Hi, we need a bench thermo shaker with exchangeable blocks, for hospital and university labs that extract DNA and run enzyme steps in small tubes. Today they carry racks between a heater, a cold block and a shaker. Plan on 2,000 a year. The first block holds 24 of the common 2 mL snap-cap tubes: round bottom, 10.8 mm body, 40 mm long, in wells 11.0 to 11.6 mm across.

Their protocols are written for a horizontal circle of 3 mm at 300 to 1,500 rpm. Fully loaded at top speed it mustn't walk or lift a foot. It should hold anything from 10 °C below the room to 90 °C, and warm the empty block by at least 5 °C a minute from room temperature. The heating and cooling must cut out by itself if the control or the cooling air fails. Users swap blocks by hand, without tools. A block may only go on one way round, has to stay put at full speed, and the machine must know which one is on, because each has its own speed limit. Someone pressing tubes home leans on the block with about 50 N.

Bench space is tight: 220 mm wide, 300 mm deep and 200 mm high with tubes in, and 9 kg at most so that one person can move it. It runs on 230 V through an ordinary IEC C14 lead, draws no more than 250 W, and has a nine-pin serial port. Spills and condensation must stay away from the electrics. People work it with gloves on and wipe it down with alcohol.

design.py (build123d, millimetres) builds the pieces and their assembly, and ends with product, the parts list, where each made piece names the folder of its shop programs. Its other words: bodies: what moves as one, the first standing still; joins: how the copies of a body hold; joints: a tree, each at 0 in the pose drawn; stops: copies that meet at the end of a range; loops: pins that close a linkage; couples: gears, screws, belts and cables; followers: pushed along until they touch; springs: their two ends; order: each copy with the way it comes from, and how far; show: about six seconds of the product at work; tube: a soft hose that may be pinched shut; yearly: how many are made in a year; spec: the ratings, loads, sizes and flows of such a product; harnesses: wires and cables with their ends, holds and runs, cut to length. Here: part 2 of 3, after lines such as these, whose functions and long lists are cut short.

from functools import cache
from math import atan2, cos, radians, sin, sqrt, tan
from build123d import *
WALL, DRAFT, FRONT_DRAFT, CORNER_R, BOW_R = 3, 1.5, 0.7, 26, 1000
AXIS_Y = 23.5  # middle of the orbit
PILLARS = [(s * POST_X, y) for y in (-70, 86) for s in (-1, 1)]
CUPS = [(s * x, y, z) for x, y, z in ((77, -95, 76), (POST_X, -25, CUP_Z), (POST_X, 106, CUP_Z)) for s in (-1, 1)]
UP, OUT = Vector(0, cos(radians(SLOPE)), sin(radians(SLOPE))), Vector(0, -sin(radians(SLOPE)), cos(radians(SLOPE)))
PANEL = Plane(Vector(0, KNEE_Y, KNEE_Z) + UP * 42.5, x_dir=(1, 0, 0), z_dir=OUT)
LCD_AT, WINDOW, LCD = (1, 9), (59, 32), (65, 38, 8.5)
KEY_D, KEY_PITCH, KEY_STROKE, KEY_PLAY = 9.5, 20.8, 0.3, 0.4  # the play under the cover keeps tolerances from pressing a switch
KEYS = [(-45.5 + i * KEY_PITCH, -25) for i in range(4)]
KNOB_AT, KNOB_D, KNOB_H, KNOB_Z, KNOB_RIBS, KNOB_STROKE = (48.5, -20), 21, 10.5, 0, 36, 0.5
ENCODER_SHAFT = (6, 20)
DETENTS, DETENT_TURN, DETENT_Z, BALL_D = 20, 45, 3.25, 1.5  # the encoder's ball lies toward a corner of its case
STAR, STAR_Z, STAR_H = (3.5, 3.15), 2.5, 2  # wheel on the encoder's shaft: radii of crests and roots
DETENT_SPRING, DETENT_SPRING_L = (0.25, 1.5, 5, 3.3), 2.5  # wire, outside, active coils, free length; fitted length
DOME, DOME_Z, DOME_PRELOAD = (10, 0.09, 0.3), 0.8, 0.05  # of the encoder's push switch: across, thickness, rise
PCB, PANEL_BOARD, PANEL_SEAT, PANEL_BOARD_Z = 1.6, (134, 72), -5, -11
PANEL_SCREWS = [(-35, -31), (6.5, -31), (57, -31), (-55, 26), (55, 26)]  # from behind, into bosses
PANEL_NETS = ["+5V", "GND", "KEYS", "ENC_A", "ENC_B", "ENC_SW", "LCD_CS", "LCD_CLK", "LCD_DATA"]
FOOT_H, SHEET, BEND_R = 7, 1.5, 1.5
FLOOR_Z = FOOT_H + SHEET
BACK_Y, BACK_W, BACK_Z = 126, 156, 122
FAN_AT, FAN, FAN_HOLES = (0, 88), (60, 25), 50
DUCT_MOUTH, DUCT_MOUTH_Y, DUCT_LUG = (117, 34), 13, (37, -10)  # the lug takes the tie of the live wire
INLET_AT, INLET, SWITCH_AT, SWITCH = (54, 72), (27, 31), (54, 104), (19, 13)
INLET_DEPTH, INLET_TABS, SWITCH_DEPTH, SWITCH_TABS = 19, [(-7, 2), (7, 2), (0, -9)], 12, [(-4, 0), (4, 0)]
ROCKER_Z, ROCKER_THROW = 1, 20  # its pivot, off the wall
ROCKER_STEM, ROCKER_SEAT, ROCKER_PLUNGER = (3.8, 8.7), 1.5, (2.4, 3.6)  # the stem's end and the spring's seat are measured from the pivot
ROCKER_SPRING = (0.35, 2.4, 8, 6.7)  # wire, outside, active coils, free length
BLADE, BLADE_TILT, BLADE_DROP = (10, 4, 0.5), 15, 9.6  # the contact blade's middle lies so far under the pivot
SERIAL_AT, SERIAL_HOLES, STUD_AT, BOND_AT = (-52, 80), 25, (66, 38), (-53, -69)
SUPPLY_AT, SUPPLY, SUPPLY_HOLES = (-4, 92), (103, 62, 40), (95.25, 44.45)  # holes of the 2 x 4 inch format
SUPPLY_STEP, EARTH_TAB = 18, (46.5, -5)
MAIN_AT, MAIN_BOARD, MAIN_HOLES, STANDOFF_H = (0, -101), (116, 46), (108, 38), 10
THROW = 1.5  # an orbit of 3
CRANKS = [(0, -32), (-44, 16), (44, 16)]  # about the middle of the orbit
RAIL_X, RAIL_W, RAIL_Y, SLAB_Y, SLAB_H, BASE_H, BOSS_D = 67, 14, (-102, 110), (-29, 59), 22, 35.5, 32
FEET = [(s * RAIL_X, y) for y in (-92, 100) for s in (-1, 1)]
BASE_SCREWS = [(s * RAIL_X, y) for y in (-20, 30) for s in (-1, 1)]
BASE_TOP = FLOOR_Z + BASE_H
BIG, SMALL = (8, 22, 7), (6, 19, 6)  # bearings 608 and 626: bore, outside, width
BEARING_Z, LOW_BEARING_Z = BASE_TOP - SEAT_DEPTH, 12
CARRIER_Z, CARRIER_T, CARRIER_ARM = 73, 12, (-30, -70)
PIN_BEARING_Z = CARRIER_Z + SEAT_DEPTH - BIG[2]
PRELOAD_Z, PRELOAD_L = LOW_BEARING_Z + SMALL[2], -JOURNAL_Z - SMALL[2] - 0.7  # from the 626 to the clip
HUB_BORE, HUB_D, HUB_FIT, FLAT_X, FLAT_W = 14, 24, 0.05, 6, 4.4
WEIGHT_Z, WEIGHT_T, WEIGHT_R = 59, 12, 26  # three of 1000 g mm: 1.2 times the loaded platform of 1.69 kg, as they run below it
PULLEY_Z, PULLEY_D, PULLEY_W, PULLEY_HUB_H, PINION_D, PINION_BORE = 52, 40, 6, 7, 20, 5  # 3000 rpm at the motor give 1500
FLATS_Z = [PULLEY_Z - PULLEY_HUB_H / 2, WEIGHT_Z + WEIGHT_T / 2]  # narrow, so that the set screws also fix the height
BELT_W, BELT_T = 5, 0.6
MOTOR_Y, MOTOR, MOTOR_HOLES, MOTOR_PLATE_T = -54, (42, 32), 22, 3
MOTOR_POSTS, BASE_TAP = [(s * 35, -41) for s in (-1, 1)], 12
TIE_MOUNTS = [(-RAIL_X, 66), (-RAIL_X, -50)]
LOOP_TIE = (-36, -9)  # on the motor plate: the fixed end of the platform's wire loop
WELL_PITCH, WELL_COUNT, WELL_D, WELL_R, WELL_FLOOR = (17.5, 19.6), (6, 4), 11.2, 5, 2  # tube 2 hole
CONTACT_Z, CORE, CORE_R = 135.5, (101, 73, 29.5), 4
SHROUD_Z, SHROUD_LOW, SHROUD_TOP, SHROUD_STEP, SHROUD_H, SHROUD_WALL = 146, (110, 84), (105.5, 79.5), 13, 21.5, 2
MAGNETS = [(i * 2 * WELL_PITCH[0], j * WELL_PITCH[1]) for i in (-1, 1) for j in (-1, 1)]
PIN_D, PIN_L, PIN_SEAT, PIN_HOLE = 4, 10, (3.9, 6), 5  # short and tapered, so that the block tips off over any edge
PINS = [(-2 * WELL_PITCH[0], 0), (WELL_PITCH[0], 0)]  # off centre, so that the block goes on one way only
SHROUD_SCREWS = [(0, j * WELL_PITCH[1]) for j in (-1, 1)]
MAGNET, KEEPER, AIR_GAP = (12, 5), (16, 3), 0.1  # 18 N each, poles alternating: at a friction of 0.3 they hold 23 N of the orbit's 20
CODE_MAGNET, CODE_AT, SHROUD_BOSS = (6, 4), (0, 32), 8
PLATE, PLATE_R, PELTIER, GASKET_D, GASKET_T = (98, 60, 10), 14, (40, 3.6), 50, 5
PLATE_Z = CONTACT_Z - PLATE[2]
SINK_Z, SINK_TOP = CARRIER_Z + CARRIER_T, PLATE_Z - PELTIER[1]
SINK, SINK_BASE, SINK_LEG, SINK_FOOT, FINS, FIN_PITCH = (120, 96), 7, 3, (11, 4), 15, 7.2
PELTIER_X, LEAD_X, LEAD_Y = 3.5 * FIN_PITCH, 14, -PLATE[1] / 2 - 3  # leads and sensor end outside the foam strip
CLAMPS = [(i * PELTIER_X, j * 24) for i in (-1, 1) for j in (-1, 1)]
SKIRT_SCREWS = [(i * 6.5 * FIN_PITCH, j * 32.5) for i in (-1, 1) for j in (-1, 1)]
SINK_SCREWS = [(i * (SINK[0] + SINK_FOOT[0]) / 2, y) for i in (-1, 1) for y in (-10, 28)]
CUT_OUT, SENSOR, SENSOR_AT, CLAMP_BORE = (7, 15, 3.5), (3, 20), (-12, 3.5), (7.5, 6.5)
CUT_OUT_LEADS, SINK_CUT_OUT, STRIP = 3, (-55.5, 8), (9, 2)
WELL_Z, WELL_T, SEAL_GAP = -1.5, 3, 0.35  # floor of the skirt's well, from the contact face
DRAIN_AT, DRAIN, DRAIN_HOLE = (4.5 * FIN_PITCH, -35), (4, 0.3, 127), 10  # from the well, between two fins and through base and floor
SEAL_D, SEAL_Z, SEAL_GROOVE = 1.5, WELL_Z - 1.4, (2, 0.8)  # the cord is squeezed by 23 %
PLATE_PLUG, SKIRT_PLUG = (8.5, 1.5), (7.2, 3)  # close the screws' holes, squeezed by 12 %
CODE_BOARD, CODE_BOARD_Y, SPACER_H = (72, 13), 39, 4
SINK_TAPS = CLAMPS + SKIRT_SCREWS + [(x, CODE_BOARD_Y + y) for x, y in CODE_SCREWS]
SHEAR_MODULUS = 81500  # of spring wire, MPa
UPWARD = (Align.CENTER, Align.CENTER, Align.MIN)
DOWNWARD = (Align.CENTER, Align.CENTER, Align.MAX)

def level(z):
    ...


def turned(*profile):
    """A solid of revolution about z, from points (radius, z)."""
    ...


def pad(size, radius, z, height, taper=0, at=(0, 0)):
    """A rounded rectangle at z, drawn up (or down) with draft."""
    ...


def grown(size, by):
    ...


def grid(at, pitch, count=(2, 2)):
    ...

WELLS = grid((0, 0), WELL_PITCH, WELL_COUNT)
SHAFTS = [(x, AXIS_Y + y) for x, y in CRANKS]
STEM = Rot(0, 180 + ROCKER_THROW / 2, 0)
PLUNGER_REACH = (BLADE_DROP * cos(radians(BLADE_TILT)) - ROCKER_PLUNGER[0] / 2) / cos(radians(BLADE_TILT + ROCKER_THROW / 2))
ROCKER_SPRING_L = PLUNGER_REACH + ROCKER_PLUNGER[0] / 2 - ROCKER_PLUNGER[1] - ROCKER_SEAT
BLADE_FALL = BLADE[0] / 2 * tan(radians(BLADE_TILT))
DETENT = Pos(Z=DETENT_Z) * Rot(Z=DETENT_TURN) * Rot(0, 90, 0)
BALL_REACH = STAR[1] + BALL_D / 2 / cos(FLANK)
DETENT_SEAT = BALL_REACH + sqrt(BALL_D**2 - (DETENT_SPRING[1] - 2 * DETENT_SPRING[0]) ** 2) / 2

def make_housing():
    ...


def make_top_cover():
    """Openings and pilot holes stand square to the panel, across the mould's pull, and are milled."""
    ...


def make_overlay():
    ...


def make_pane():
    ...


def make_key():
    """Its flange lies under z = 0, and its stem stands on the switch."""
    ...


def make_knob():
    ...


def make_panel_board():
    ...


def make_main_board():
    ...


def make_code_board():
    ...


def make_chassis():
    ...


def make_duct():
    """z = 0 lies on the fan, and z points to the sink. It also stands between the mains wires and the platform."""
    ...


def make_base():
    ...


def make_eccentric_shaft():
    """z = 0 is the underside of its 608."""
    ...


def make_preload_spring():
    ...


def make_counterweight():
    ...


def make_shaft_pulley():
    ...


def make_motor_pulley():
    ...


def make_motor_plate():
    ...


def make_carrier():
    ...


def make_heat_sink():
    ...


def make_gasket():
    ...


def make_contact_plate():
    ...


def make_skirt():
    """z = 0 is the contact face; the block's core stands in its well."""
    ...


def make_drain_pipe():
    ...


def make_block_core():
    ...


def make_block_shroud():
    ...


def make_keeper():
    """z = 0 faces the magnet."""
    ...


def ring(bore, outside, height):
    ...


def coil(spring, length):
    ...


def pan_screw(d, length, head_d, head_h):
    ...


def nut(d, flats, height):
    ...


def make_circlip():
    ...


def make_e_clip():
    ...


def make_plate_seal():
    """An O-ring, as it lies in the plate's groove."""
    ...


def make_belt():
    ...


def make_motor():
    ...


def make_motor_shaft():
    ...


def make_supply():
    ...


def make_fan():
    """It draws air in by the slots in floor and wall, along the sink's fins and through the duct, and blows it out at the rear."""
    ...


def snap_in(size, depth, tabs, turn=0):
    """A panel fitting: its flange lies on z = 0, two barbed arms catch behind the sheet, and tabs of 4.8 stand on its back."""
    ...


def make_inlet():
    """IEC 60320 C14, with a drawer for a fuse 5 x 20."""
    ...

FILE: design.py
def make_mains_switch():
    with BuildPart() as switch:
        add(snap_in(SWITCH, SWITCH_DEPTH, SWITCH_TABS))
        with Locations((0, 0, ROCKER_Z)):
            Box(14, 10.2, 8, mode=Mode.SUBTRACT)
            Box(*grown(BLADE, 0.1), BLADE_DROP + BLADE_FALL + BLADE[2], align=DOWNWARD, mode=Mode.SUBTRACT)
            Cylinder(1, 12, rotation=(90, 0, 0))
    return switch.part


def make_rocker():
    with BuildPart() as rocker:
        with BuildSketch(Plane.XZ):
            Polygon((-5.13, -2.39), (0, -3), (4, -4), (6.5, 1.5), (0, 2), (-5.6, 3.6), align=None)
            Circle(1.03, mode=Mode.SUBTRACT)
        extrude(amount=5, both=True)
        with Locations(STEM * Pos(Z=ROCKER_SEAT)):
            Cylinder(ROCKER_STEM[0] / 2, ROCKER_STEM[1] - ROCKER_SEAT, align=UPWARD)
            Cylinder(ROCKER_PLUNGER[0] / 2 + 0.05, ROCKER_STEM[1], align=UPWARD, mode=Mode.SUBTRACT)
    return rocker.part


def make_rocker_plunger():
    """z = 0 is the centre of its round nose."""
    d, length = ROCKER_PLUNGER
    with BuildPart() as plunger:
        Cylinder(d / 2, length - d / 2, align=DOWNWARD)
        Sphere(d / 2, arc_size1=0, align=UPWARD)
    return plunger.part


def make_contact_blade():
    """The see-saw of the mains switch. It tips as the plunger passes its middle, and is drawn still, each half at its tilt under the plunger"""
    half, t = BLADE[0] / 2, BLADE[2]
    with BuildPart() as blade:
        with BuildSketch(Plane.XZ):
            Polygon((0, 0), (0, -t), (half, -BLADE_FALL - t), (half, -BLADE_FALL), align=None)
            mirror(about=Plane.YZ)
        extrude(amount=BLADE[1] / 2, both=True)
    return blade.part


def make_serial_socket():
    """D-sub 9; its flange lies under z = 0."""
    with BuildPart() as socket:
        add(pad((31, 12.5), 1, 0, -4))
        add(pad((17, 9), 2, 0, -8))
        with BuildSketch() as shell:
            Trapezoid(17, 8, 80)
            fillet(shell.vertices(), 2)
        extrude(amount=6)
        with GridLocations(SERIAL_HOLES, 0, 2, 1):
            Hole(1.42)
    return socket.part


def make_jack_screw():
    with BuildPart() as screw:
        with BuildSketch():
            RegularPolygon(2.4, 6, major_radius=False)
            Circle(1.42, mode=Mode.SUBTRACT)
        extrude(amount=4.8)
        Cylinder(1.42, 6, align=DOWNWARD)
        Cylinder(2, 1, align=UPWARD)
    return screw.part


def make_tie_mount():
    with BuildPart() as mount:
        Box(12.5, 12.5, 1, align=UPWARD)
        Box(5, 8, 3.5, align=UPWARD)
        with Locations((0, 0, 1)):
            Box(5, 4, 1.5, align=UPWARD, mode=Mode.SUBTRACT)
    return mount.part


def leaded(size, pitch, reach):
    """A flat unit, with two leads toward -y."""
    with BuildPart() as part:
        Box(*size, align=UPWARD)
        with Locations(Plane.XZ), Locations(grid((0, size[2] / 2), (pitch, 0), (2, 1))):
            Cylinder(0.8, reach, align=UPWARD)
    return part.part


def make_foam_strip():
    """Round the plate's sides from sink to skirt, so that no room air reaches them; it is slit for leads and sensor."""
    leads = grid((0, PELTIER[1] + CUT_OUT[2] / 2), (CUT_OUT_LEADS, 0), (2, 1)) + [(s * PELTIER_X + t * LEAD_X, PELTIER[1] / 2) for s in (-1, 1) for t in (-1, 1)]
    with BuildPart() as strip:
        add(pad(grown(PLATE, STRIP[1]), PLATE_R + STRIP[1], 0, STRIP[0]))
        add(pad(PLATE, PLATE_R, 0, STRIP[0]), mode=Mode.SUBTRACT)
        for places, d in ((leads, 1.6), ([(SENSOR_AT[0], PELTIER[1] + SENSOR_AT[1])], SENSOR[0])):
            with Locations(Plane.XZ), Locations(places):
                Cylinder(d / 2, -LEAD_Y, align=UPWARD, mode=Mode.SUBTRACT)
    return strip.part


def make_tact_switch():
    with BuildPart() as switch:
        Box(6, 6, 3.5, align=UPWARD)
        with Locations((0, 0, 3.5)):
            Hole(1.8, 2 + KEY_STROKE)
    return switch.part


def make_encoder():
    with BuildPart() as encoder:
        Box(12, 12, 5.5, align=UPWARD)
        Cylinder(3.5, 11.5, align=UPWARD)
        with Locations((0, 0, 11.5)):
            Hole(3.03, 9 + KNOB_STROKE)
        d, t, rise = DOME
        contact = DOME_Z + rise - DOME_PRELOAD - KNOB_STROKE  # the dome snaps through onto this floor
        for radius, low, high in ((STAR[0] + 0.2, STAR_Z - KNOB_STROKE, STAR_Z + STAR_H), (1, DOME_Z, STAR_Z), (d / 2 + 0.1, DOME_Z, DOME_Z + 2 * rise), (d / 2 - 0.2, contact, DOME_Z)):
            with Locations(level(low)):
                Cylinder(radius, high - low, align=UPWARD, mode=Mode.SUBTRACT)
        with Locations(DETENT):
            Cylinder(BALL_D / 2 + 0.03, DETENT_SEAT + DETENT_SPRING_L, align=UPWARD, mode=Mode.SUBTRACT)
    return encoder.part


def make_encoder_shaft():
    """Its knurl is drawn plain"""
    r, top = ENCODER_SHAFT[0] / 2, ENCODER_SHAFT[1]
    tip = DOME_Z + DOME[1] + DOME[2] - DOME_PRELOAD
    with BuildPart() as shaft:
        add(turned((0, tip), (0.5, tip), (0.8, STAR_Z), (r, STAR_Z), (r, top - 0.5), (r - 0.5, top), (0, top)))
        with BuildSketch(level(STAR_Z)):
            Polygon(*[Vector(STAR[1 - i % 2], 0).rotate(Axis.Z, DETENT_TURN + i * 180 / DETENTS) for i in range(2 * DETENTS)], align=None)
        extrude(amount=STAR_H)
    return shaft.part


def make_encoder_dome():
    """Drawn free; the shaft's tip presses it in by the preload."""
    d, t, rise = DOME
    with BuildPart() as dome:
        with BuildSketch(Plane.XZ):
            with BuildLine():
                under, over = (TangentArc((0, rise + z), (d / 2, z), tangent=(1, 0)) for z in (0, t))
                Line(under @ 0, over @ 0)
                Line(under @ 1, over @ 1)
            make_face()
        revolve(axis=Axis.Z)
    return dome.part


def make_tube():
    """Tube 2: 10.8 across, rim 13, 40 long, with its hinged cap shut."""
    with BuildPart() as tube:
        with BuildSketch(Plane.XZ) as wall:
            Polygon((0, 0), (5.4, 0), (5.4, 34), (5.8, 34.3), (5.4, 35), (5.8, 35.7), (5.4, 36.4), (5.8, 37), (5.8, 38.8), (6.5, 38.8), (6.5, 40), (4.5, 40), (4.5, 1), (0, 1), align=None)
            fillet([v for v in wall.vertices() if v.Y == 0 and v.X > 1], 5.3)
            fillet([v for v in wall.vertices() if v.Y == 1 and v.X > 1], 4.4)
        revolve(axis=Axis.Z)
        with BuildSketch(level(40)) as cap:
            Circle(7.5)
            Polygon((-6, -4.4), (-2, -11), (2, -11), (6, -4.4), (3, 10), (-3, 10), align=None)
            fillet(cap.vertices().group_by(Axis.Y)[0], 3)
        extrude(amount=1)
        with Locations((0, 8, 40)):
            Box(5, 4, 1.2, align=DOWNWARD)
        with Locations((0, 0, 41)):
            Hole(4, 0.3)
    return tube.part


# ---------------------------------------------------------------- places
PLATFORM = Pos(THROW, AXIS_Y)
BACK = Plane((0, BACK_Y, 0), x_dir=(-1, 0, 0), z_dir=(0, 1, 0))
FLIP, SIDEWAYS = Rot(180, 0, 0), Rot(0, 90, 0)
TUBES, CAP_TURN = WELLS[0::WELL_COUNT[1]] + WELLS[2::WELL_COUNT[1]], -42
MAIN_Z, CODE_Z = FOOT_H + STANDOFF_H, SINK_TOP + SPACER_H
WASHER_Z = CONTACT_Z - CLAMP_BORE[1] + 1
CUT_OUT_Y = (CUT_OUT[1] - PLATE[1]) / 2
CUT_OUT_REACH = CUT_OUT_Y - LEAD_Y


def on_back(at, out=0):
    return BACK.location * Pos(-at[0], at[1], out)


def on_panel(at, out):
    return PANEL.location * Pos(*at, out)


def on_platform(at, z):
    return PLATFORM * Pos(*at, z)


DUCT = on_back(FAN_AT, -SHEET - FAN[1]) * Rot(0, 180, 0)
IN_ENCODER, IN_STEM = on_panel(KNOB_AT, PANEL_BOARD_Z) * DETENT, on_back(SWITCH_AT, ROCKER_Z) * STEM
# Where the washers lie: the incoming earth under its own nut, the supply's above that, and the platform's on the floor
EARTHS = [on_back(STUD_AT, -SHEET) * FLIP, on_back(STUD_AT, -SHEET - 4) * FLIP, Pos(*BOND_AT, FLOOR_Z)]


def point(place, x=0, y=0, z=0):
    return tuple(round(v, 3) for v in (place * Pos(x, y, z)).position)


if __name__ == "__main__":
    key, shaft, spring, weight, keeper, tube = make_key(), make_eccentric_shaft(), make_preload_spring(), make_counterweight(), make_keeper(), make_tube()
    peltier, cut_out = leaded((PELTIER[0], *PELTIER), 2 * LEAD_X, -LEAD_Y), leaded(CUT_OUT, CUT_OUT_LEADS, CUT_OUT_REACH)
    m3x6, m3x8, m3x12, m4x8, m4x12 = (pan_screw(d, length, *head) for d, length, head in ((3, 6, (5.6, 2.4)), (3, 8, (5.6, 2.4)), (3, 12, (5.6, 2.4)), (4, 8, (8, 3.1)), (4, 12, (8, 3.1))))
    case_screw, fan_screw, small_screw, panel_screw = pan_screw(4.2, 13, 8, 3.4), pan_screw(4.2, 38, 8, 3.4), pan_screw(2.9, 9.5, 5.5, 2.4), pan_screw(2.2, 8, 4.2, 1.8)
    clamp_screw = turned((0, -14), (1.5, -14), (1.5, 0), (2.75, 0), (2.75, 3), (0, 3))
    set_screw, hex_screw = Cylinder(2, 6, align=DOWNWARD), nut(4, 7, 2.8) + Pos(Z=2.8) * Cylinder(2, 14.8, align=DOWNWARD)
    big_in, big_out, small_in, small_out = ring(8, 12.5, 7), ring(13, 22, 7), ring(6, 10.2, 6), ring(10.7, 19, 6)
    circlip, e_clip, tie_mount, jack_screw, tact_switch = make_circlip(), make_e_clip(), make_tie_mount(), make_jack_screw(), make_tact_switch()
    foot = turned((2.25, 0), (10, 0), (9, -FOOT_H), (4.5, -FOOT_H), (4.5, -3), (2.25, -3))
    bush = turned((1.55, -3), (2.05, -3), (2.05, 0), (3.5, 0), (3.5, 1), (1.55, 1))
    magnet, pin, plunger = Cylinder(MAGNET[0] / 2, MAGNET[1], align=UPWARD), turned((0, 0), (PIN_D / 2, 0), (PIN_D / 2, PIN_L - 2), (PIN_D / 2 - 0.7, PIN_L), (0, PIN_L)), Cylinder(1.75, 3.5, align=UPWARD)
    plate_plug, skirt_plug = (Cylinder(d / 2, height, align=UPWARD) for d, height in (PLATE_PLUG, SKIRT_PLUG))
    assembly = Compound(children=[
        Pos() * make_chassis(),  # Chassis-1
        Pos() * make_housing(),  # Housing-1
        Pos() * make_top_cover(),  # Top cover-1
        *[Pos(*at, FOOT_H) * FLIP * case_screw for at in PILLARS],  # Housing screw
        *[Pos(x, y, z - WALL) * FLIP * case_screw for x, y, z in CUPS],  # Cover screw
        *[Pos(*at, FOOT_H) * foot for at in FEET],  # Foot
        *[Pos(*at, FOOT_H - 3) * FLIP * m4x12 for at in FEET],  # Foot screw
        # panel
        PANEL.location * make_overlay(),  # Overlay-1
        PANEL.location * make_pane(),  # Display pane-1
        *[on_panel(at, PANEL_SEAT - KEY_PLAY) * key for at in KEYS],  # Key
        on_panel(KNOB_AT, KNOB_Z) * make_knob(),  # Knob-1
        on_panel((0, 0), PANEL_BOARD_Z - PCB) * make_panel_board(),  # Panel board-1
        *[on_panel(at, PANEL_BOARD_Z - PCB) * FLIP * panel_screw for at in PANEL_SCREWS],  # Panel screw
        on_panel(LCD_AT, PANEL_BOARD_Z) * Box(*LCD, align=UPWARD),  # Display-1
        *[on_panel(at, PANEL_BOARD_Z) * tact_switch for at in KEYS],  # Key switch
        *[on_panel(at, PANEL_BOARD_Z + 1.5) * plunger for at in KEYS],  # Switch plunger
        on_panel(KNOB_AT, PANEL_BOARD_Z) * make_encoder(),  # Encoder-1
        on_panel(KNOB_AT, PANEL_BOARD_Z) * make_encoder_shaft(),  # Encoder shaft-1
        on_panel(KNOB_AT, PANEL_BOARD_Z + DOME_Z) * make_encoder_dome(),  # Encoder dome-1
        IN_ENCODER * Pos(Z=BALL_REACH) * Sphere(BALL_D / 2),  # Detent ball-1
        IN_ENCODER * Pos(Z=DETENT_SEAT) * coil(DETENT_SPRING, DETENT_SPRING_L),  # Detent spring-1
        # drive
        Pos(0, 0, FLOOR_Z) * make_base(),  # Base-1
        *[Pos(*at, FOOT_H) * FLIP * m4x12 for at in BASE_SCREWS],  # Base screw
        *[Pos(*at, BEARING_Z) * shaft for at in SHAFTS],  # Eccentric shaft
        *[Pos(*at, BEARING_Z) * big_in for at in SHAFTS],  # Main bearing inner
        *[Pos(*at, BEARING_Z) * big_out for at in SHAFTS],  # Main bearing outer
        *[Pos(*at, LOW_BEARING_Z) * small_in for at in SHAFTS],  # Lower bearing inner
        *[Pos(*at, LOW_BEARING_Z) * small_out for at in SHAFTS],  # Lower bearing outer
        *[Pos(*at, BEARING_Z - 0.7) * e_clip for at in SHAFTS],  # E-clip
        *[Pos(*at, PRELOAD_Z) * spring for at in SHAFTS],  # Preload spring
        *[Pos(*at, BEARING_Z + BIG[2]) * circlip for at in SHAFTS],  # Base circlip
        *[Pos(*at, WEIGHT_Z) * weight for at in SHAFTS],  # Counterweight
        *[Pos(x + FLAT_X + 6, y, FLATS_Z[1]) * SIDEWAYS * set_screw for x, y in SHAFTS],  # Set screw
        Pos(*SHAFTS[0], PULLEY_Z) * make_shaft_pulley(),  # Shaft pulley-1
        Pos(FLAT_X + 6, SHAFTS[0][1], FLATS_Z[0]) * SIDEWAYS * set_screw,  # Set screw-4
        Pos(0, MOTOR_Y, PULLEY_Z) * make_motor_pulley(),  # Motor pulley-1
        Pos(8, MOTOR_Y, PULLEY_Z + PULLEY_W + 1 + PULLEY_HUB_H / 2) * SIDEWAYS * set_screw,  # Set screw-5
        Pos(0, MOTOR_Y, PULLEY_Z + (PULLEY_W - BELT_W) / 2) * make_belt(),  # Belt-1
        Pos(0, MOTOR_Y, BASE_TOP) * make_motor(),  # Motor-1
        Pos(0, MOTOR_Y, BASE_TOP) * make_motor_shaft(),  # Motor shaft-1
        Pos(0, MOTOR_Y, BASE_TOP) * make_motor_plate(),  # Motor plate-1
        *[Pos(*at, BASE_TOP + MOTOR_PLATE_T) * m3x8 for at in grid((0, MOTOR_Y), (MOTOR_HOLES,) * 2)],  # Motor screw
        *[Pos(*at, BASE_TOP + MOTOR_PLATE_T) * ring(4.3, 9, 0.8) for at in MOTOR_POSTS],  # Tension washer
        *[Pos(*at, BASE_TOP + MOTOR_PLATE_T + 0.8) * hex_screw for at in MOTOR_POSTS],  # Tension screw
        # platform
        on_platform((0, 0), CARRIER_Z) * make_carrier(),  # Carrier-1
        *[on_platform(at, PIN_BEARING_Z) * big_in for at in CRANKS],  # Pin bearing inner
        *[on_platform(at, PIN_BEARING_Z) * big_out for at in CRANKS],  # Pin bearing outer
        *[on_platform(at, PIN_BEARING_Z - 1) * circlip for at in CRANKS],  # Carrier circlip
        *[on_platform(at, PIN_BEARING_Z + BIG[2]) * ring(4.3, 12, 1) for at in CRANKS],  # Pin washer
        *[on_platform(at, PIN_BEARING_Z + BIG[2] + 1) * m4x8 for at in CRANKS],  # Pin screw
        on_platform((0, 0), SINK_Z) * make_heat_sink(),  # Heat sink-1
        *[on_platform(at, SINK_Z + SINK_FOOT[1]) * m4x12 for at in SINK_SCREWS],  # Sink screw
        on_platform((0, 0), SINK_TOP) * make_gasket(),  # Gasket-1
        *[on_platform((s * PELTIER_X, 0), SINK_TOP) * peltier for s in (-1, 1)],  # Peltier module
        on_platform((0, 0), PLATE_Z) * make_contact_plate(),  # Contact plate-1
        *[on_platform(at, WASHER_Z - 1) * bush for at in CLAMPS],  # Insulating bush
        *[on_platform(at, WASHER_Z) * ring(3.2, 7, 0.5) for at in CLAMPS],  # Spring washer
        *[on_platform(at, WASHER_Z + 0.5) * clamp_screw for at in CLAMPS],  # Clamp screw
        *[on_platform(at, WASHER_Z + 3.5) * plate_plug for at in CLAMPS],  # Plate plug
        on_platform((0, 0), CONTACT_Z + SEAL_Z) * make_plate_seal(),  # Plate seal-1
        *[on_platform(at, CONTACT_Z - AIR_GAP - MAGNET[1]) * magnet for at in MAGNETS],  # Magnet
        *[on_platform(at, CONTACT_Z - PIN_SEAT[1]) * pin for at in PINS],  # Locating pin
        on_platform((0, 0), SINK_TOP) * make_foam_strip(),  # Foam strip-1
        on_platform((0, CUT_OUT_Y), PLATE_Z) * cut_out,  # Thermal cut-out-1
        on_platform(SINK_CUT_OUT, SINK_TOP) * cut_out,  # Sink cut-out-1
        on_platform((SENSOR_AT[0], LEAD_Y), PLATE_Z + SENSOR_AT[1]) * Rot(-90, 0, 0) * Cylinder(SENSOR[0] / 2, SENSOR[1], align=UPWARD),  # Temperature sensor-1
        on_platform((0, CODE_BOARD_Y), CODE_Z) * make_code_board(),  # Code board-1
        *[on_platform(at, SINK_TOP) * ring(3.2, 6, SPACER_H) for at in SINK_TAPS[-2:]],  # Spacer
        *[on_platform(at, CODE_Z + PCB) * m3x12 for at in SINK_TAPS[-2:]],  # Code board screw
        on_platform((0, 0), CONTACT_Z) * make_skirt(),  # Skirt-1
        on_platform(DRAIN_AT, CONTACT_Z + WELL_Z - 1 - DRAIN[2]) * make_drain_pipe(),  # Drain pipe-1
        *[on_platform(at, SINK_TOP + 2) * m3x8 for at in SKIRT_SCREWS],  # Skirt screw
        *[on_platform(at, CONTACT_Z + WELL_Z - SKIRT_PLUG[1]) * skirt_plug for at in SKIRT_SCREWS],  # Skirt plug
        # block
        on_platform((0, 0), CONTACT_Z) * make_block_core(),  # Block core-1
        on_platform((0, 0), SHROUD_Z) * make_block_shroud(),  # Block shroud-1
        *[on_platform(at, CONTACT_Z + CORE[2] - SHROUD_BOSS - 2.2) * FLIP * small_screw for at in SHROUD_SCREWS],  # Shroud screw
        *[on_platform(at, CONTACT_Z + AIR_GAP) * keeper for at in MAGNETS],  # Keeper
        on_platform(CODE_AT, CONTACT_Z + AIR_GAP) * Cylinder(CODE_MAGNET[0] / 2, CODE_MAGNET[1], align=UPWARD),  # Code magnet-1
        *[on_platform(at, CONTACT_Z + WELL_FLOOR) * Rot(Z=CAP_TURN) * tube for at in TUBES],  # Tube
        # power and control
        Pos(*SUPPLY_AT, FLOOR_Z) * make_supply(),  # Power supply-1
        *[Pos(*at, FOOT_H) * FLIP * m3x6 for at in grid(SUPPLY_AT, SUPPLY_HOLES)],  # Supply screw
        Pos(*MAIN_AT, MAIN_Z) * make_main_board(),  # Main board-1
        *[Pos(*at, FOOT_H) * ring(3, 4.2, STANDOFF_H) for at in grid(MAIN_AT, MAIN_HOLES)],  # Standoff
        *[Pos(*at, MAIN_Z + PCB) * m3x6 for at in grid(MAIN_AT, MAIN_HOLES)],  # Main board screw
        on_back(FAN_AT, -SHEET) * make_fan(),  # Fan-1
        DUCT * make_duct(),  # Duct-1
        *[on_back(at) * fan_screw for at in grid(FAN_AT, (FAN_HOLES,) * 2)],  # Fan screw
        on_back(INLET_AT) * make_inlet(),  # Mains inlet-1
        on_back(SWITCH_AT) * make_mains_switch(),  # Mains switch-1
        on_back(SWITCH_AT, ROCKER_Z) * make_rocker(),  # Rocker-1
        IN_STEM * Pos(Z=ROCKER_SEAT) * coil(ROCKER_SPRING, ROCKER_SPRING_L),  # Rocker spring-1
        IN_STEM * Pos(Z=PLUNGER_REACH) * make_rocker_plunger(),  # Rocker plunger-1
        on_back(SWITCH_AT, ROCKER_Z - BLADE_DROP) * make_contact_blade(),  # Contact blade-1
        on_back(SERIAL_AT, -SHEET) * make_serial_socket(),  # Serial socket-1
        *[on_back(at) * jack_screw for at in grid(SERIAL_AT, (SERIAL_HOLES, 0), (2, 1))],  # Jack screw
        *[place * Pos(Z=-SHEET) * Cylinder(2, 12, align=UPWARD) for place in EARTHS[::2]],  # Earth stud
        *[place * ring(4.3, 8, 0.8) for place in EARTHS],  # Earth washer
        *[place * Pos(Z=0.8) * nut(4, 7, 3.2) for place in EARTHS],  # Earth nut
        *[Pos(*at, FLOOR_Z + SLAB_H) * tie_mount for at in TIE_MOUNTS],  # Tie mount
    ])


def made(folder, material, finish):
    return {"folder": folder, "material": material, "finish": finish}


def unit(name, finish, material, grams, **more):
    return {"bought": name, "finish": finish, "material": material, "grams": grams, **more}


def spring_rating(spring):
    wire, outside, coils, free = spring
    return f"{SHEAR_MODULUS * wire**4 / (8 * (outside - wire) ** 3 * coils):.1f} N/mm, free length {free}"


def copies(name, count):
    return [f"{name}-{i + 1}" for i in range(count)]


def female(d, pitch, places, z0, z1):
    return [{"male": False, "d": d, "pitch": pitch, "from": [*at, z0], "to": [*at, z1]} for at in places]


def put(what, way=(0, 0, 1), travel=30):
    return {"put": [what] if isinstance(what, str) else what, "from": tuple(way), "travel": travel}


X, Y, Z, LEFT, AHEAD, BELOW = (1, 0, 0), (0, 1, 0), (0, 0, 1), (-1, 0, 0), (0, -1, 0), (0, 0, -1)
MOTOR_NAME = "brushless DC motor 42 x 32 with driver and speed output, 24 V 15 W 3200 rpm"
ENCODER_NAME = f"rotary encoder 11 mm, knurled shaft 6 x 20, 20 detents of 12 N mm, with push switch 5 N (detent {spring_rating(DETENT_SPRING)})"
SWITCH_NAME = f"mains rocker switch 250 V 6 A, snap-in, 4 N (plunger {spring_rating(ROCKER_SPRING)})"
# Screws and set screws of drive and platform go in with threadlocker, and the modules with thermal grease; neither is listed
STANDARD = {
    "TAPPING 4.2x13": ["Housing screw", "Cover screw"], "TAPPING 4.2x38": ["Fan screw"], "TAPPING 2.9x9.5": ["Shroud screw"], "TAPPING 2.2x8": ["Panel screw"],
    "ISO7045 M4x12": ["Foot screw", "Base screw", "Sink screw"], "ISO4017 M4x12": ["Tension screw"], "ISO7045 M4x8": ["Pin screw"],
    "ISO7045 M3x6": ["Supply screw", "Main board screw"], "ISO7045 M3x8": ["Motor screw", "Skirt screw"], "ISO7045 M3x12": ["Code board screw"],
    "ISO4762 M3x14": ["Clamp screw"], "ISO4026 M4x6": ["Set screw"],
    "ISO7089 M4": ["Tension washer"], "DIN137 M3": ["Spring washer"], "ISO4032 M4": ["Earth nut"], "DIN6799 6": ["E-clip"],
    "STUD M4x12": ["Earth stud"], "STANDOFF M3x10": ["Standoff"],
}
BEARINGS = {"Main bearing": "BEARING 608", "Pin bearing": "BEARING 608", "Lower bearing": "BEARING 626"}

CRANK_PARTS = ["Eccentric shaft", "Main bearing inner", "Lower bearing inner", "E-clip", "Preload spring", "Counterweight", "Set screw", "Pin bearing inner", "Pin washer", "Pin screw"]
THREE, FOUR, INTO_PANEL = (1, 2, 3), (1, 2, 3, 4), tuple(-OUT)


def pairs(a, b, how, numbers):
    """Joins of each copy of a to one copy, or to the copy of b with the same number."""
    return [[f"{a}-{i}", b if b[-1].isdigit() else f"{b}-{i}", how] for i in numbers]


def bearing(name, i):
    return [f"{name} inner-{i}", f"{name} outer-{i}"]


def group(name, *steps):
    return {"group": name, "steps": list(steps)}


def hinge(name, on, moves, at, axis=Z, **more):
    return {"name": name, "type": "hinge", "on": on, "moves": moves, "at": at, "axis": axis, **more}


def slide(name, on, moves, at, axis, travel, **more):
    return {**hinge(name, on, moves, at, axis), "type": "slide", "range": [0, travel], **more}


ORDER = [
    {"put": ["Chassis-1"]}, put(copies("Standoff", 4), BELOW), put("Earth stud-1", Y), put("Earth stud-2", BELOW),
    *[group(f"crank {i}", {"put": [f"Eccentric shaft-{i}"]}, put(bearing("Main bearing", i), BELOW, 35), put(f"E-clip-{i}", LEFT), put(f"Preload spring-{i}", BELOW)) for i in THREE],
    group("motor", {"put": ["Motor-1", "Motor shaft-1"]}, put("Motor plate-1"), put(copies("Motor screw", 4)), put("Motor pulley-1"), put("Set screw-5", X)),
    group("carrier", {"put": ["Carrier-1"]}, *[put(bearing("Pin bearing", i), BELOW) for i in THREE], put(copies("Carrier circlip", 3), BELOW)),
    group("plate", {"put": ["Contact plate-1"]}, put(copies("Magnet", 4)), put(copies("Locating pin", 2)), put("Plate seal-1"), put("Thermal cut-out-1", BELOW), put("Temperature sensor-1", AHEAD)),

    group("stack", {"put": ["Heat sink-1"]}, put("Gasket-1"), put(copies("Peltier module", 2)), put("@plate"), put(copies("Insulating bush", 4)), put(copies("Spring washer", 4)),
          put(copies("Clamp screw", 4)), put(copies("Plate plug", 4)), {"put": ["Foam strip-1"], "in_place": "wound"}, put("Sink cut-out-1"),
          put(copies("Spacer", 2)), put("Code board-1"), put(copies("Code board screw", 2))),
    # a sleeve presses each bearing into the base by its outer ring: first the 626, then the 608 with its crank
    group("drive", {"put": ["Base-1"]}, *[put(bearing("Lower bearing", i), Z, 40) for i in THREE],
          *[put(f"@crank {i}", Z, 40) for i in THREE], put(copies("Base circlip", 3), Z, 50), put("@motor", Z, 60), put(copies("Tension washer", 2)),
          put(copies("Tension screw", 2)), put("Shaft pulley-1", Z, 45), put("Set screw-4", X, 10),
          {"put": ["Belt-1"], "in_place": "wound"},  # an endless loop, laid on the pulleys and tensioned by the motor plate's slots
          put(copies("Counterweight", 3)), put(copies("Set screw", 3), X, 10), put("@carrier"), put(copies("Pin washer", 3)), put(copies("Pin screw", 3)),
          put("@stack"), put(copies("Sink screw", 4)), put(copies("Tie mount", 2))),
    put("Power supply-1", Z, 60), put(copies("Supply screw", 4), BELOW), put("Fan-1", AHEAD), put("Duct-1", AHEAD), put(copies("Fan screw", 4), Y, 45),
    put("Serial socket-1", AHEAD, 12), put(copies("Jack screw", 2), Y),
    put("@drive", Z, 120), put(copies("Base screw", 4), BELOW), put(copies("Foot", 4), BELOW), put(copies("Foot screw", 4), BELOW),
    put("Mains inlet-1", Y, 40), put(["Mains switch-1", "Rocker-1", "Rocker spring-1", "Rocker plunger-1", "Contact blade-1"], Y),
    *[put(f"{name}-{i}", way, 12) for i, way in zip(THREE, (AHEAD, AHEAD, Z)) for name in ("Earth washer", "Earth nut")], put("Main board-1"), put(copies("Main board screw", 4)),
    group("panel", {"put": ["Panel board-1"]}, put("Display-1", OUT), *[put([f"Key switch-{i}", f"Switch plunger-{i}"], OUT) for i in FOUR],
          put(["Encoder-1", "Encoder shaft-1", "Encoder dome-1", "Detent ball-1", "Detent spring-1"], OUT)),
    group("shell", {"put": ["Top cover-1"]}, put("Display pane-1", OUT), put("Overlay-1", OUT), put(copies("Key", 4), INTO_PANEL), put("@panel", INTO_PANEL),
          put(copies("Panel screw", 5), INTO_PANEL), put("Knob-1", OUT), put("Housing-1", BELOW, 80), put(copies("Cover screw", 6), BELOW)),
    group("skirt", {"put": ["Skirt-1"]}, put("Drain pipe-1", BELOW)),
    put("@shell", Z, 140), put(copies("Housing screw", 4), BELOW), put("@skirt", Z, 140), put(copies("Skirt screw", 4)), put(copies("Skirt plug", 4)),
    group("block", {"put": ["Block core-1"]}, put(copies("Keeper", 4), BELOW), put("Code magnet-1", BELOW), put("Block shroud-1"), put(copies("Shroud screw", 2), BELOW)),
    put("@block"), put(copies("Tube", 12), Z, 35),
]


def plug(ref, board="Main board-1"):
    return {"board": board, "ref": ref}


def end(on, by, at, out, **more):
    return {"on": on, "by": by, "at": at, "out": out, **more}


def on_supply(x, y, z=SUPPLY_STEP):
    return SUPPLY_AT[0] + x, SUPPLY_AT[1] + y, FLOOR_Z + z


def tab(unit_at, depth, at):
    return point(on_back(unit_at), *at, -depth - 4)


def riding(x, y, z):
    return point(on_platform((x, y), z))


def wires(size, *rows):
    return [[net, start, to, f"{size} {colour}", amps] for net, start, to, colour, amps in rows]


STEP_X, LEAD_Z, LEDGE_Y = SUPPLY[0] / 2 - 6, SINK_TOP + PELTIER[1] / 2, -SINK[1] / 2 - 2.3
TO_RAIL, TO_ARM = (TIE_MOUNTS[0][0], 82, 42), riding(CARRIER_ARM[0], -57, SINK_Z + 14)
LOOP = [riding(CARRIER_ARM[0] - 5, -90, SINK_Z + 2), (-52, -76, 76), (-58, -67, 57)]
COLOURS = ["red", "black", "white", "yellow", "green", "blue", "orange", "grey", "violet"]
HARNESSES = [
    {"name": "Mains", "after": "Earth nut-2",  # sleeved, and so short between holds that a wire off its tab reaches nothing that moves
     "ends": {"live": end("Mains inlet-1", "flag 4.8", tab(INLET_AT, INLET_DEPTH, INLET_TABS[0]), Z), "neutral": end("Mains inlet-1", "flag 4.8", tab(INLET_AT, INLET_DEPTH, INLET_TABS[1]), BELOW),
              "switch in": end("Mains switch-1", "flag 4.8", tab(SWITCH_AT, SWITCH_DEPTH, SWITCH_TABS[0]), BELOW),
              "switch out": end("Mains switch-1", "flag 4.8", tab(SWITCH_AT, SWITCH_DEPTH, SWITCH_TABS[1]), BELOW),
              "ac": end("Power supply-1", "JST VH 3", on_supply(STEP_X, 15), Z, row=Y)},
     "holds": {"lug": {"tie": "Duct-1", "at": point(DUCT, DUCT_LUG[0] + 3.5, DUCT_LUG[1], -2), "along": BELOW}},
     "runs": [{"via": via, "cover": "sleeve"} for via in (["live", 26, "switch in"], ["switch out", 29, "lug", 50, "ac"], ["neutral", 42, "ac"])],
     "wires": wires("0.75 mm2", ("L", "live.1", "switch in.1", "brown", 1), ("L_ON", "switch out.1", "ac.1", "brown", 1), ("N", "neutral.1", "ac.3", "blue", 1))},
    {"name": "Earth", "after": "Earth nut-2",  # each ring lies between its washer and nut; its thickness is not drawn
     "ends": {"inlet": end("Mains inlet-1", "flag 4.8", tab(INLET_AT, INLET_DEPTH, INLET_TABS[2]), X), "stud": end("Earth stud-1", "ring M4", point(EARTHS[0], z=0.8), Z, row=AHEAD)},
     "runs": [["inlet", 40, "stud"]],
     "wires": wires("0.75 mm2", ("PE", "inlet.1", "stud.1", "green-yellow", 0))},
    {"name": "Supply earth", "after": "Earth nut-2",
     "ends": {"stud": end("Earth stud-1", "ring M4", point(EARTHS[1], z=0.8), (-0.6, 0, 0.8), row=AHEAD), "supply": end("Power supply-1", "spade 6.3", on_supply(*EARTH_TAB, SUPPLY_STEP + 4), Z)},
     "runs": [["stud", 48, (56, 104, 52), "supply"]],
     "wires": wires("0.75 mm2", ("PE", "stud.1", "supply.1", "green-yellow", 0))},
    {"name": "Rear", "after": "Main board screw-4",
     "ends": {"dc": end("Power supply-1", "JST VH 2", on_supply(-STEP_X, 0), Z, row=Y), "power": plug("J1"), "fan plug": plug("J5"), "serial plug": plug("J6"),
              "fan": end("Fan-1", "lead", point(on_back(FAN_AT), FAN[0] / 2, -20, -FAN[1] + 3), LEFT, row=Z, pitch=1.5),
              "serial": end("Serial socket-1", "solder", point(on_back(SERIAL_AT, -SHEET - 8)), AHEAD, row=X, pitch=2.8)},
     "holds": {f"tie {i}": {"tie": f"Tie mount-{i}", "at": (*at, FLOOR_Z + SLAB_H + 6.5), "along": AHEAD} for i, at in enumerate(TIE_MOUNTS, 1)},
     "runs": [["dc", 42, "tie 1", 117, "tie 2", 78, "power"], ["fan", 80, TO_RAIL, "tie 1"], ["serial", 80, TO_RAIL, "tie 1"], ["tie 2", 66, "fan plug"], ["tie 2", 60, "serial plug"]],
     "wires": wires("AWG18 silicone", ("+24V", "dc.1", "power.1", "red", 6), ("GND", "dc.2", "power.2", "black", 6))
     + wires("AWG26", ("FAN_24V", "fan.1", "fan plug.1", "red", 0.13), ("FAN", "fan.2", "fan plug.2", "black", 0.13),
             *[(net, f"serial.{pin}", f"serial plug.{i}", COLOURS[i + 1], 0.01) for i, (net, pin) in enumerate((("TXD", 2), ("RXD", 3), ("GND", 5)), 1)])},
    {"name": "Motor", "after": "Main board screw-4",
     "ends": {"motor": end("Motor-1", "lead", (MOTOR[0] / 2, MOTOR_Y, BASE_TOP - 7), X, row=Z, pitch=1.3), "board": plug("J4")},
     "runs": [{"via": ["motor", 65, (36, -66, 42), "board"], "cover": "sleeve"}],
     "wires": wires("AWG26", *[(net, f"motor.{i}", f"board.{i}", COLOURS[i - 1], 0.7 if i < 3 else 0.01) for i, net in enumerate(("MOTOR_24V", "GND", "SPEED", "RUN", "TACHO"), 1)])},
    {"name": "Platform", "after": "Main board screw-4",
     "ends": {**{f"module {i}": end(f"Peltier module-{i}", "lead", riding(s * PELTIER_X, LEAD_Y, LEAD_Z), AHEAD, row=X, pitch=2 * LEAD_X) for i, s in ((1, -1), (2, 1))},
              "cut-out": end("Thermal cut-out-1", "lead", riding(0, LEAD_Y, PLATE_Z + CUT_OUT[2] / 2), AHEAD, row=X, pitch=CUT_OUT_LEADS),
              "sink cut-out": end("Sink cut-out-1", "lead", riding(SINK_CUT_OUT[0], SINK_CUT_OUT[1] - CUT_OUT_REACH, SINK_TOP + CUT_OUT[2] / 2), AHEAD, row=X, pitch=CUT_OUT_LEADS),
              "sensor": end("Temperature sensor-1", "lead", riding(SENSOR_AT[0], LEAD_Y, PLATE_Z + SENSOR_AT[1]), AHEAD, row=X, pitch=1.2),
              "sink": end("Sink screw-1", "ring M4", riding(*SINK_SCREWS[0], SINK_Z + SINK_FOOT[1]), AHEAD, row=Z), "floor": end("Earth stud-2", "ring M4", point(EARTHS[2], z=0.8), X, row=Z),
              "code": plug("J1", "Code board-1"), "heat": plug("J2"), "sense": plug("J3")},
     "holds": {"tape": {"by": "tape", "on": "Heat sink-1", "at": riding(SINK_CUT_OUT[0], -22, SINK_TOP + 2.5), "along": AHEAD},
               **{f"dab {i}": {"by": "glue", "on": "Heat sink-1", "at": riding(x, LEDGE_Y, SINK_TOP - 5), "along": BELOW} for i, x in zip(THREE, (-PELTIER_X, PELTIER_X, -3))},
               "arm": {"tie": "Carrier-1", "at": riding(*CARRIER_ARM, SINK_Z + 4), "along": AHEAD},
               "frame": {"tie": "Motor plate-1", "at": (LOOP_TIE[0], MOTOR_Y + LOOP_TIE[1], BASE_TOP + MOTOR_PLATE_T + 4), "along": X}},
     "runs": [["code", 85, riding(SINK_CUT_OUT[0], 28, SINK_TOP + 5), "tape"], ["sink cut-out", 21, "tape"],
              ["module 1", 24, "dab 1"], ["module 2", 24, "dab 2"], ["cut-out", 24, "dab 3"], ["sensor", 25, "dab 3"],
              *[[start, length, TO_ARM, "arm"] for start, length in (("tape", 95), ("dab 1", 40), ("dab 2", 90), ("dab 3", 60), ("sink", 115))],
              {"via": ["arm", 100, *LOOP, "frame"], "cover": "braid"},  # only this loop flexes with the orbit
              ["frame", 42, "heat"], ["frame", 68, "sense"], ["frame", 68, (-27, -77, 42), (-30, -70, 22), "floor"]],
     "wires": wires("AWG20 silicone", ("HEAT_A", "cut-out.1", "heat.1", "white", 5), ("CUT_1", "cut-out.2", "heat.2", "white", 5), ("CUT_1", "sink cut-out.1", "heat.3", "yellow", 5),
                    ("CUT_2", "sink cut-out.2", "heat.4", "yellow", 5), ("CUT_2", "module 1.1", "heat.5", "red", 5), ("SERIES", "module 1.2", "heat.6", "black", 5),
                    ("SERIES", "module 2.1", "heat.7", "red", 5), ("HEAT_B", "module 2.2", "heat.8", "black", 5))
     + wires("AWG18 silicone", ("PE", "sink.1", "floor.1", "green-yellow", 0))
     + wires("AWG28 PTFE", ("NTC", "sensor.1", "sense.1", "white", 0.01), ("GND", "sensor.2", "sense.2", "white", 0.01),
             *[(net, f"code.{i}", f"sense.{i + 2}", COLOURS[i - 1], 0.02) for i, net in enumerate(("+5V", "GND", "CODE_1", "CODE_2", "CODE_3"), 1)])},
    {"name": "Panel", "after": "Main board screw-4",
     "ends": {"main": plug("J7"), "panel": plug("J1", "Panel board-1")},
     "runs": [{"via": ["main", 210, (62, -108, 55), (68, -80, 48), (48, -68, 50), (40, -90, 58), (50, -74, 78), "panel"], "cover": "sleeve"}],
     "wires": wires("AWG28", *[(net, f"main.{i}", f"panel.{i}", COLOURS[i - 1], 0.05) for i, net in enumerate(PANEL_NETS, 1)])},
]


def act(name, joint, grip, at, by, *curve):
    return {"act": name, "joint": joint, "from": curve[0][0], "to": curve[-1][0], "grip": grip, "at": at, "hold": "Housing-1", "by": by, "curve": curve, "source": "worked"}


BLOCK_GRIP, TUBE_GRIP = riding(0, -SHROUD_LOW[1] / 2, SHROUD_Z + 7), riding(*TUBES[0], CONTACT_Z + WELL_FLOOR + 39)
MAGNET_PULL, BLOCK_PULL = [*copies("Magnet", 4), ["Locating pin-1", "Block core-1"]], [(0, 77), (1, 35), (3, 13), (6, 6.5), (15, 4.9)]
ACTS = [
    act("mains switch", "mains", "Rocker-1", point(on_back(SWITCH_AT, ROCKER_Z), -4.5, 0, 3.3), ["Rocker spring-1", ["Rocker plunger-1", "Contact blade-1"]],
        (0, 4.1), (8, 3.5), (10, 1.2), (12, -0.8), (ROCKER_THROW, -1.7)),
    act("fit block", "block", "Block shroud-1", BLOCK_GRIP, MAGNET_PULL, *[(at, -force) for at, force in reversed(BLOCK_PULL)]),
    act("tube into hole", "tube", "Tube-1", TUBE_GRIP, [["Tube-1", "Block core-1"]], (32, -0.01), (0, -0.01)),
    act("key press", "key 4", "Key-4", point(on_panel(KEYS[3], 0.5)), ["the switch's own dome"], (0, 0), (0.15, 2.5), (0.25, 1.5), (KEY_STROKE, 3)),
    act("knob detent", "knob.turn", "Knob-1", point(on_panel(KNOB_AT, KNOB_H / 2), KNOB_D / 2 - 0.3), ["Detent spring-1", ["Detent ball-1", "Encoder shaft-1"]],
        (0, 11), (2.5, 13), (9, 4), (15, -5), (17.5, -4), (360 / DETENTS, 0)),
    act("knob press", "knob.slide", "Knob-1", point(on_panel(KNOB_AT, KNOB_Z + KNOB_H - 0.5)), [["Encoder dome-1", "Encoder-1"]],
        (0, 3.2), (0.12, 5.2), (0.37, 2.8), (KNOB_STROKE, 5.7)),
    act("tube from hole", "tube", "Tube-1", TUBE_GRIP, [["Tube-1", "Block core-1"]], (0, 0.02), (32, 0.01)),
    act("lift block off", "block", "Block shroud-1", BLOCK_GRIP, MAGNET_PULL, *BLOCK_PULL),
]

product = {
    "name": "Thermo shaker",
    "yearly": 2000,
    "pieces": {
        "Housing": made("housing", "ABS V0", "#dededc plastic"),
        "Top cover": made("top_cover", "PC-ABS V0", "black plastic"),
        "Overlay": made("overlay", "PET", "#f4441a plastic"),
        "Display pane": made("display_pane", "PC", "clear"),
        "Key": made("key", "ABS", "white plastic"),
        "Knob": made("knob", "ABS", "black plastic"),
        "Panel board": made("panel_board", "FR4", "green"),
        "Main board": made("main_board", "FR4", "green"),
        "Code board": made("code_board", "FR4", "green"),
        "Chassis": made("chassis", "galvanised steel DX51D", "zinc steel"),
        "Duct": made("duct", "PC-ABS V0", "black plastic"),
        "Base": made("base", "cast iron", "dark grey paint"),
        "Eccentric shaft": made("eccentric_shaft", "steel C45", "steel"),
        "Preload spring": made("preload_spring", "spring steel", "steel"),
        "Counterweight": made("counterweight", "mild steel S235", "zinc steel"),
        "Shaft pulley": made("shaft_pulley", "aluminium 6061-T6", "aluminium"),
        "Motor pulley": made("motor_pulley", "aluminium 6061-T6", "aluminium"),
        "Motor plate": made("motor_plate", "mild steel S235", "zinc steel"),
        "Carrier": made("carrier", "aluminium 6061-T6", "aluminium"),
        "Heat sink": made("heat_sink", "aluminium 6063-T6", "aluminium"),
        "Gasket": made("gasket", "foam", "grey foam"),  # closed-cell silicone foam; it insulates and is no seal
        "Contact plate": made("contact_plate", "aluminium 6061-T6", "aluminium"),
        "Skirt": made("skirt", "PBT-GF30", "black plastic"),
        "Drain pipe": made("drain_pipe", "stainless steel 304", "stainless steel"),
        "Block core": made("block_core", "aluminium 6061-T6", "aluminium"),
        "Block shroud": made("block_shroud", "PBT-GF30", "black plastic"),
        "Keeper": made("keeper", "free-cutting steel 11SMnPb30", "nickel"),
        **{piece: {"bought": name} for name, pieces in STANDARD.items() for piece in pieces},
        **{f"{name} {side}": {"bought": size, "suffix": "2Z C3"} for name, size in BEARINGS.items() for side in ("inner", "outer")},
        **{piece: unit("circlip DIN 472 22 x 1", "blackened steel", "spring steel", 1, flexible=True) for piece in ("Base circlip", "Carrier circlip")},
        "Pin washer": unit("washer DIN 9021 M4", "zinc steel", "steel", 0.8),
        "Earth washer": unit("serrated lock washer DIN 6798 M4", "zinc steel", "spring steel", 0.2),
        "Foot": unit("screw-on rubber foot 20 x 7 with steel washer, 80 Shore A", "black rubber", "rubber", 2.5),
        "Belt": unit("endless woven flat belt, rubber coated, 187 x 5 x 0.6", "black rubber", "rubber", 0.7),
        "Motor": unit(MOTOR_NAME, "zinc steel", "steel", 260, threads=female(3, 0.5, grid((0, 0), (MOTOR_HOLES,) * 2), 0, -6)),
        "Motor shaft": unit(MOTOR_NAME, "steel", "steel", 6),
        "Peltier module": unit("Peltier module 40 x 40 x 3.6, 12 V 60 W, edge-sealed, for 150 C", "white ceramic", "ceramic", 23),
        "Insulating bush": unit("shoulder washer M3, PEEK", "beige plastic", "PEEK", 0.1),
        "Plate seal": unit("O-ring 90 x 1.5, silicone", "black rubber", "silicone", 0.6),
        "Plate plug": unit("silicone plug 8.5 x 1.5", "black rubber", "silicone", 0.1),
        "Skirt plug": unit("silicone plug 7.2 x 3", "black rubber", "silicone", 0.15),
        "Locating pin": unit("locating pin 4 x 10 with tapered nose and knurled shank, stainless", "stainless steel", "stainless steel", 1),  # its knurl is drawn plain
        "Magnet": unit("samarium-cobalt magnet 12 x 5", "nickel", "samarium-cobalt", 4.7),
        "Code magnet": unit("samarium-cobalt magnet 6 x 4", "nickel", "samarium-cobalt", 0.9),
        "Thermal cut-out": unit("bimetal thermal cut-out 120 C 10 A, 15 x 7 x 3.5", "white ceramic", "ceramic", 2),
        "Sink cut-out": unit("bimetal thermal cut-out 80 C 10 A, 15 x 7 x 3.5", "white ceramic", "ceramic", 2),
        "Foam strip": unit("self-adhesive closed-cell silicone foam tape 9 x 2", "grey foam", "foam", 1.3),
        "Temperature sensor": unit("NTC thermistor probe 10k, 3 x 20", "stainless steel", "stainless steel", 1),
        "Spacer": unit("spacer M3 x 4, nylon", "white plastic", "PA6", 0.1),
        "Display": unit("segment LCD module 65 x 38 with driver and blue LED backlight, 5 V 0.2 W", "#141c6e plastic", "glass", 25),
        "Key switch": unit("tactile switch 6 x 6 x 5, 2.5 N", "black plastic", "PA6", 0.2),
        "Switch plunger": unit("tactile switch 6 x 6 x 5, 2.5 N", "black plastic", "PA6", 0.1),
        "Encoder": unit(ENCODER_NAME, "zinc steel", "zinc", 3),
        "Encoder shaft": unit(ENCODER_NAME, "aluminium", "aluminium", 1.5),
        "Encoder dome": unit(ENCODER_NAME, "stainless steel", "stainless spring steel 301", 0.06, flexible=True),
        "Detent ball": unit(ENCODER_NAME, "steel", "bearing steel 100Cr6", 0.01),
        "Detent spring": unit(ENCODER_NAME, "steel", "spring steel", 0.01),
        "Power supply": unit("enclosed power supply 230 V to 24 V 200 W, with mains filter", "aluminium", "aluminium", 330, threads=female(3, 0.5, grid((0, 0), SUPPLY_HOLES), 0, 6)),
        "Fan": unit("fan 60 x 25, 24 V 3 W", "black plastic", "PBT-GF30", 60),
        "Mains inlet": unit("mains inlet IEC C14, snap-in, with fuse 5 x 20 T2A", "black plastic", "PA6", 15),
        "Mains switch": unit(SWITCH_NAME, "black plastic", "PA6", 4),
        "Rocker": unit(SWITCH_NAME, "black plastic", "PA6", 1),
        "Rocker spring": unit(SWITCH_NAME, "steel", "spring steel", 0.05),
        "Rocker plunger": unit(SWITCH_NAME, "white plastic", "PA6", 0.02),
        "Contact blade": unit(SWITCH_NAME, "brass", "brass", 0.17),
        "Serial socket": unit("D-sub 9 panel socket", "zinc steel", "steel", 8, threads=female(2.84, 0.635, grid((0, 0), (SERIAL_HOLES, 0), (2, 1)), 0, -4)),
        "Jack screw": unit("D-sub jack screw 4-40", "nickel", "brass", 1, threads=[{"male": True, "d": 2.84, "pitch": 0.635, "from": [0, 0, 0], "to": [0, 0, -6]}]),
        "Tie mount": unit("self-adhesive cable tie mount 12.5 x 12.5", "white plastic", "PA6", 0.3),
        "Tube": unit("microtube 2 mL with snap cap", "#c4c6c9 plastic", "PP", 1.2, prop=True),  # translucent
    },
    "bodies": {
        "frame": ["Chassis-1"],
        "rotor": ["Motor shaft-1", "Motor pulley-1", "Set screw-5"],
        **{f"crank {i}": [f"{name}-{i}" for name in CRANK_PARTS] + ["Shaft pulley-1", "Set screw-4"] * (i == 1) for i in THREE},
        "platform": [copy for name, count in (
            ("Carrier", 1), ("Pin bearing outer", 3), ("Carrier circlip", 3), ("Heat sink", 1), ("Sink screw", 4), ("Gasket", 1), ("Peltier module", 2), ("Contact plate", 1),
            ("Insulating bush", 4), ("Spring washer", 4), ("Clamp screw", 4), ("Magnet", 4), ("Locating pin", 2), ("Thermal cut-out", 1), ("Temperature sensor", 1),
            ("Code board", 1), ("Spacer", 2), ("Code board screw", 2), ("Skirt", 1), ("Skirt screw", 4), ("Plate seal", 1), ("Plate plug", 4), ("Skirt plug", 4),
            ("Sink cut-out", 1), ("Foam strip", 1), ("Drain pipe", 1)) for copy in copies(name, count)],
        "block": ["Block core-1", "Block shroud-1", "Code magnet-1", *copies("Shroud screw", 2), *copies("Keeper", 4), *copies("Tube", 12)[1:]],
        "tube": ["Tube-1"],
        **{f"key {i}": [f"Key-{i}", f"Switch plunger-{i}"] for i in FOUR},
        "knob": ["Knob-1", "Encoder shaft-1"],
        "detent ball": ["Detent ball-1"],
        "rocker": ["Rocker-1", "Rocker spring-1"],
        "rocker plunger": ["Rocker plunger-1"],
    },
    "joins": [
        *pairs("Main bearing inner", "Eccentric shaft", "press", THREE), *pairs("Keeper", "Block core-1", "press", FOUR),
        *pairs("Main bearing outer", "Base-1", "press", THREE), *pairs("Lower bearing outer", "Base-1", "press", THREE), *pairs("Pin bearing outer", "Carrier-1", "press", THREE),
        *pairs("Standoff", "Chassis-1", "press", FOUR), *pairs("Earth stud", "Chassis-1", "press", (1, 2)), *pairs("Locating pin", "Contact plate-1", "press", (1, 2)), ["Knob-1", "Encoder shaft-1", "press"],
        *pairs("Plate plug", "Contact plate-1", "press", FOUR), *pairs("Skirt plug", "Skirt-1", "press", FOUR),
        ["Mains inlet-1", "Chassis-1", "snap"], ["Mains switch-1", "Chassis-1", "snap"],
        *pairs("Magnet", "Contact plate-1", "glue", FOUR), ["Thermal cut-out-1", "Contact plate-1", "glue"], ["Temperature sensor-1", "Contact plate-1", "glue"],
        ["Code magnet-1", "Block core-1", "glue"], ["Gasket-1", "Heat sink-1", "glue"], ["Overlay-1", "Top cover-1", "glue"], *pairs("Tie mount", "Base-1", "glue", (1, 2)),
        ["Sink cut-out-1", "Heat sink-1", "glue"], ["Foam strip-1", "Contact plate-1", "glue"], ["Drain pipe-1", "Skirt-1", "glue"], ["Display pane-1", "Top cover-1", "glue"],
        ["Display-1", "Panel board-1", "solder"], ["Encoder-1", "Panel board-1", "solder"], *pairs("Key switch", "Panel board-1", "solder", FOUR),
        *pairs("Tube", "Block core-1", "rests", range(2, 13)),
    ],
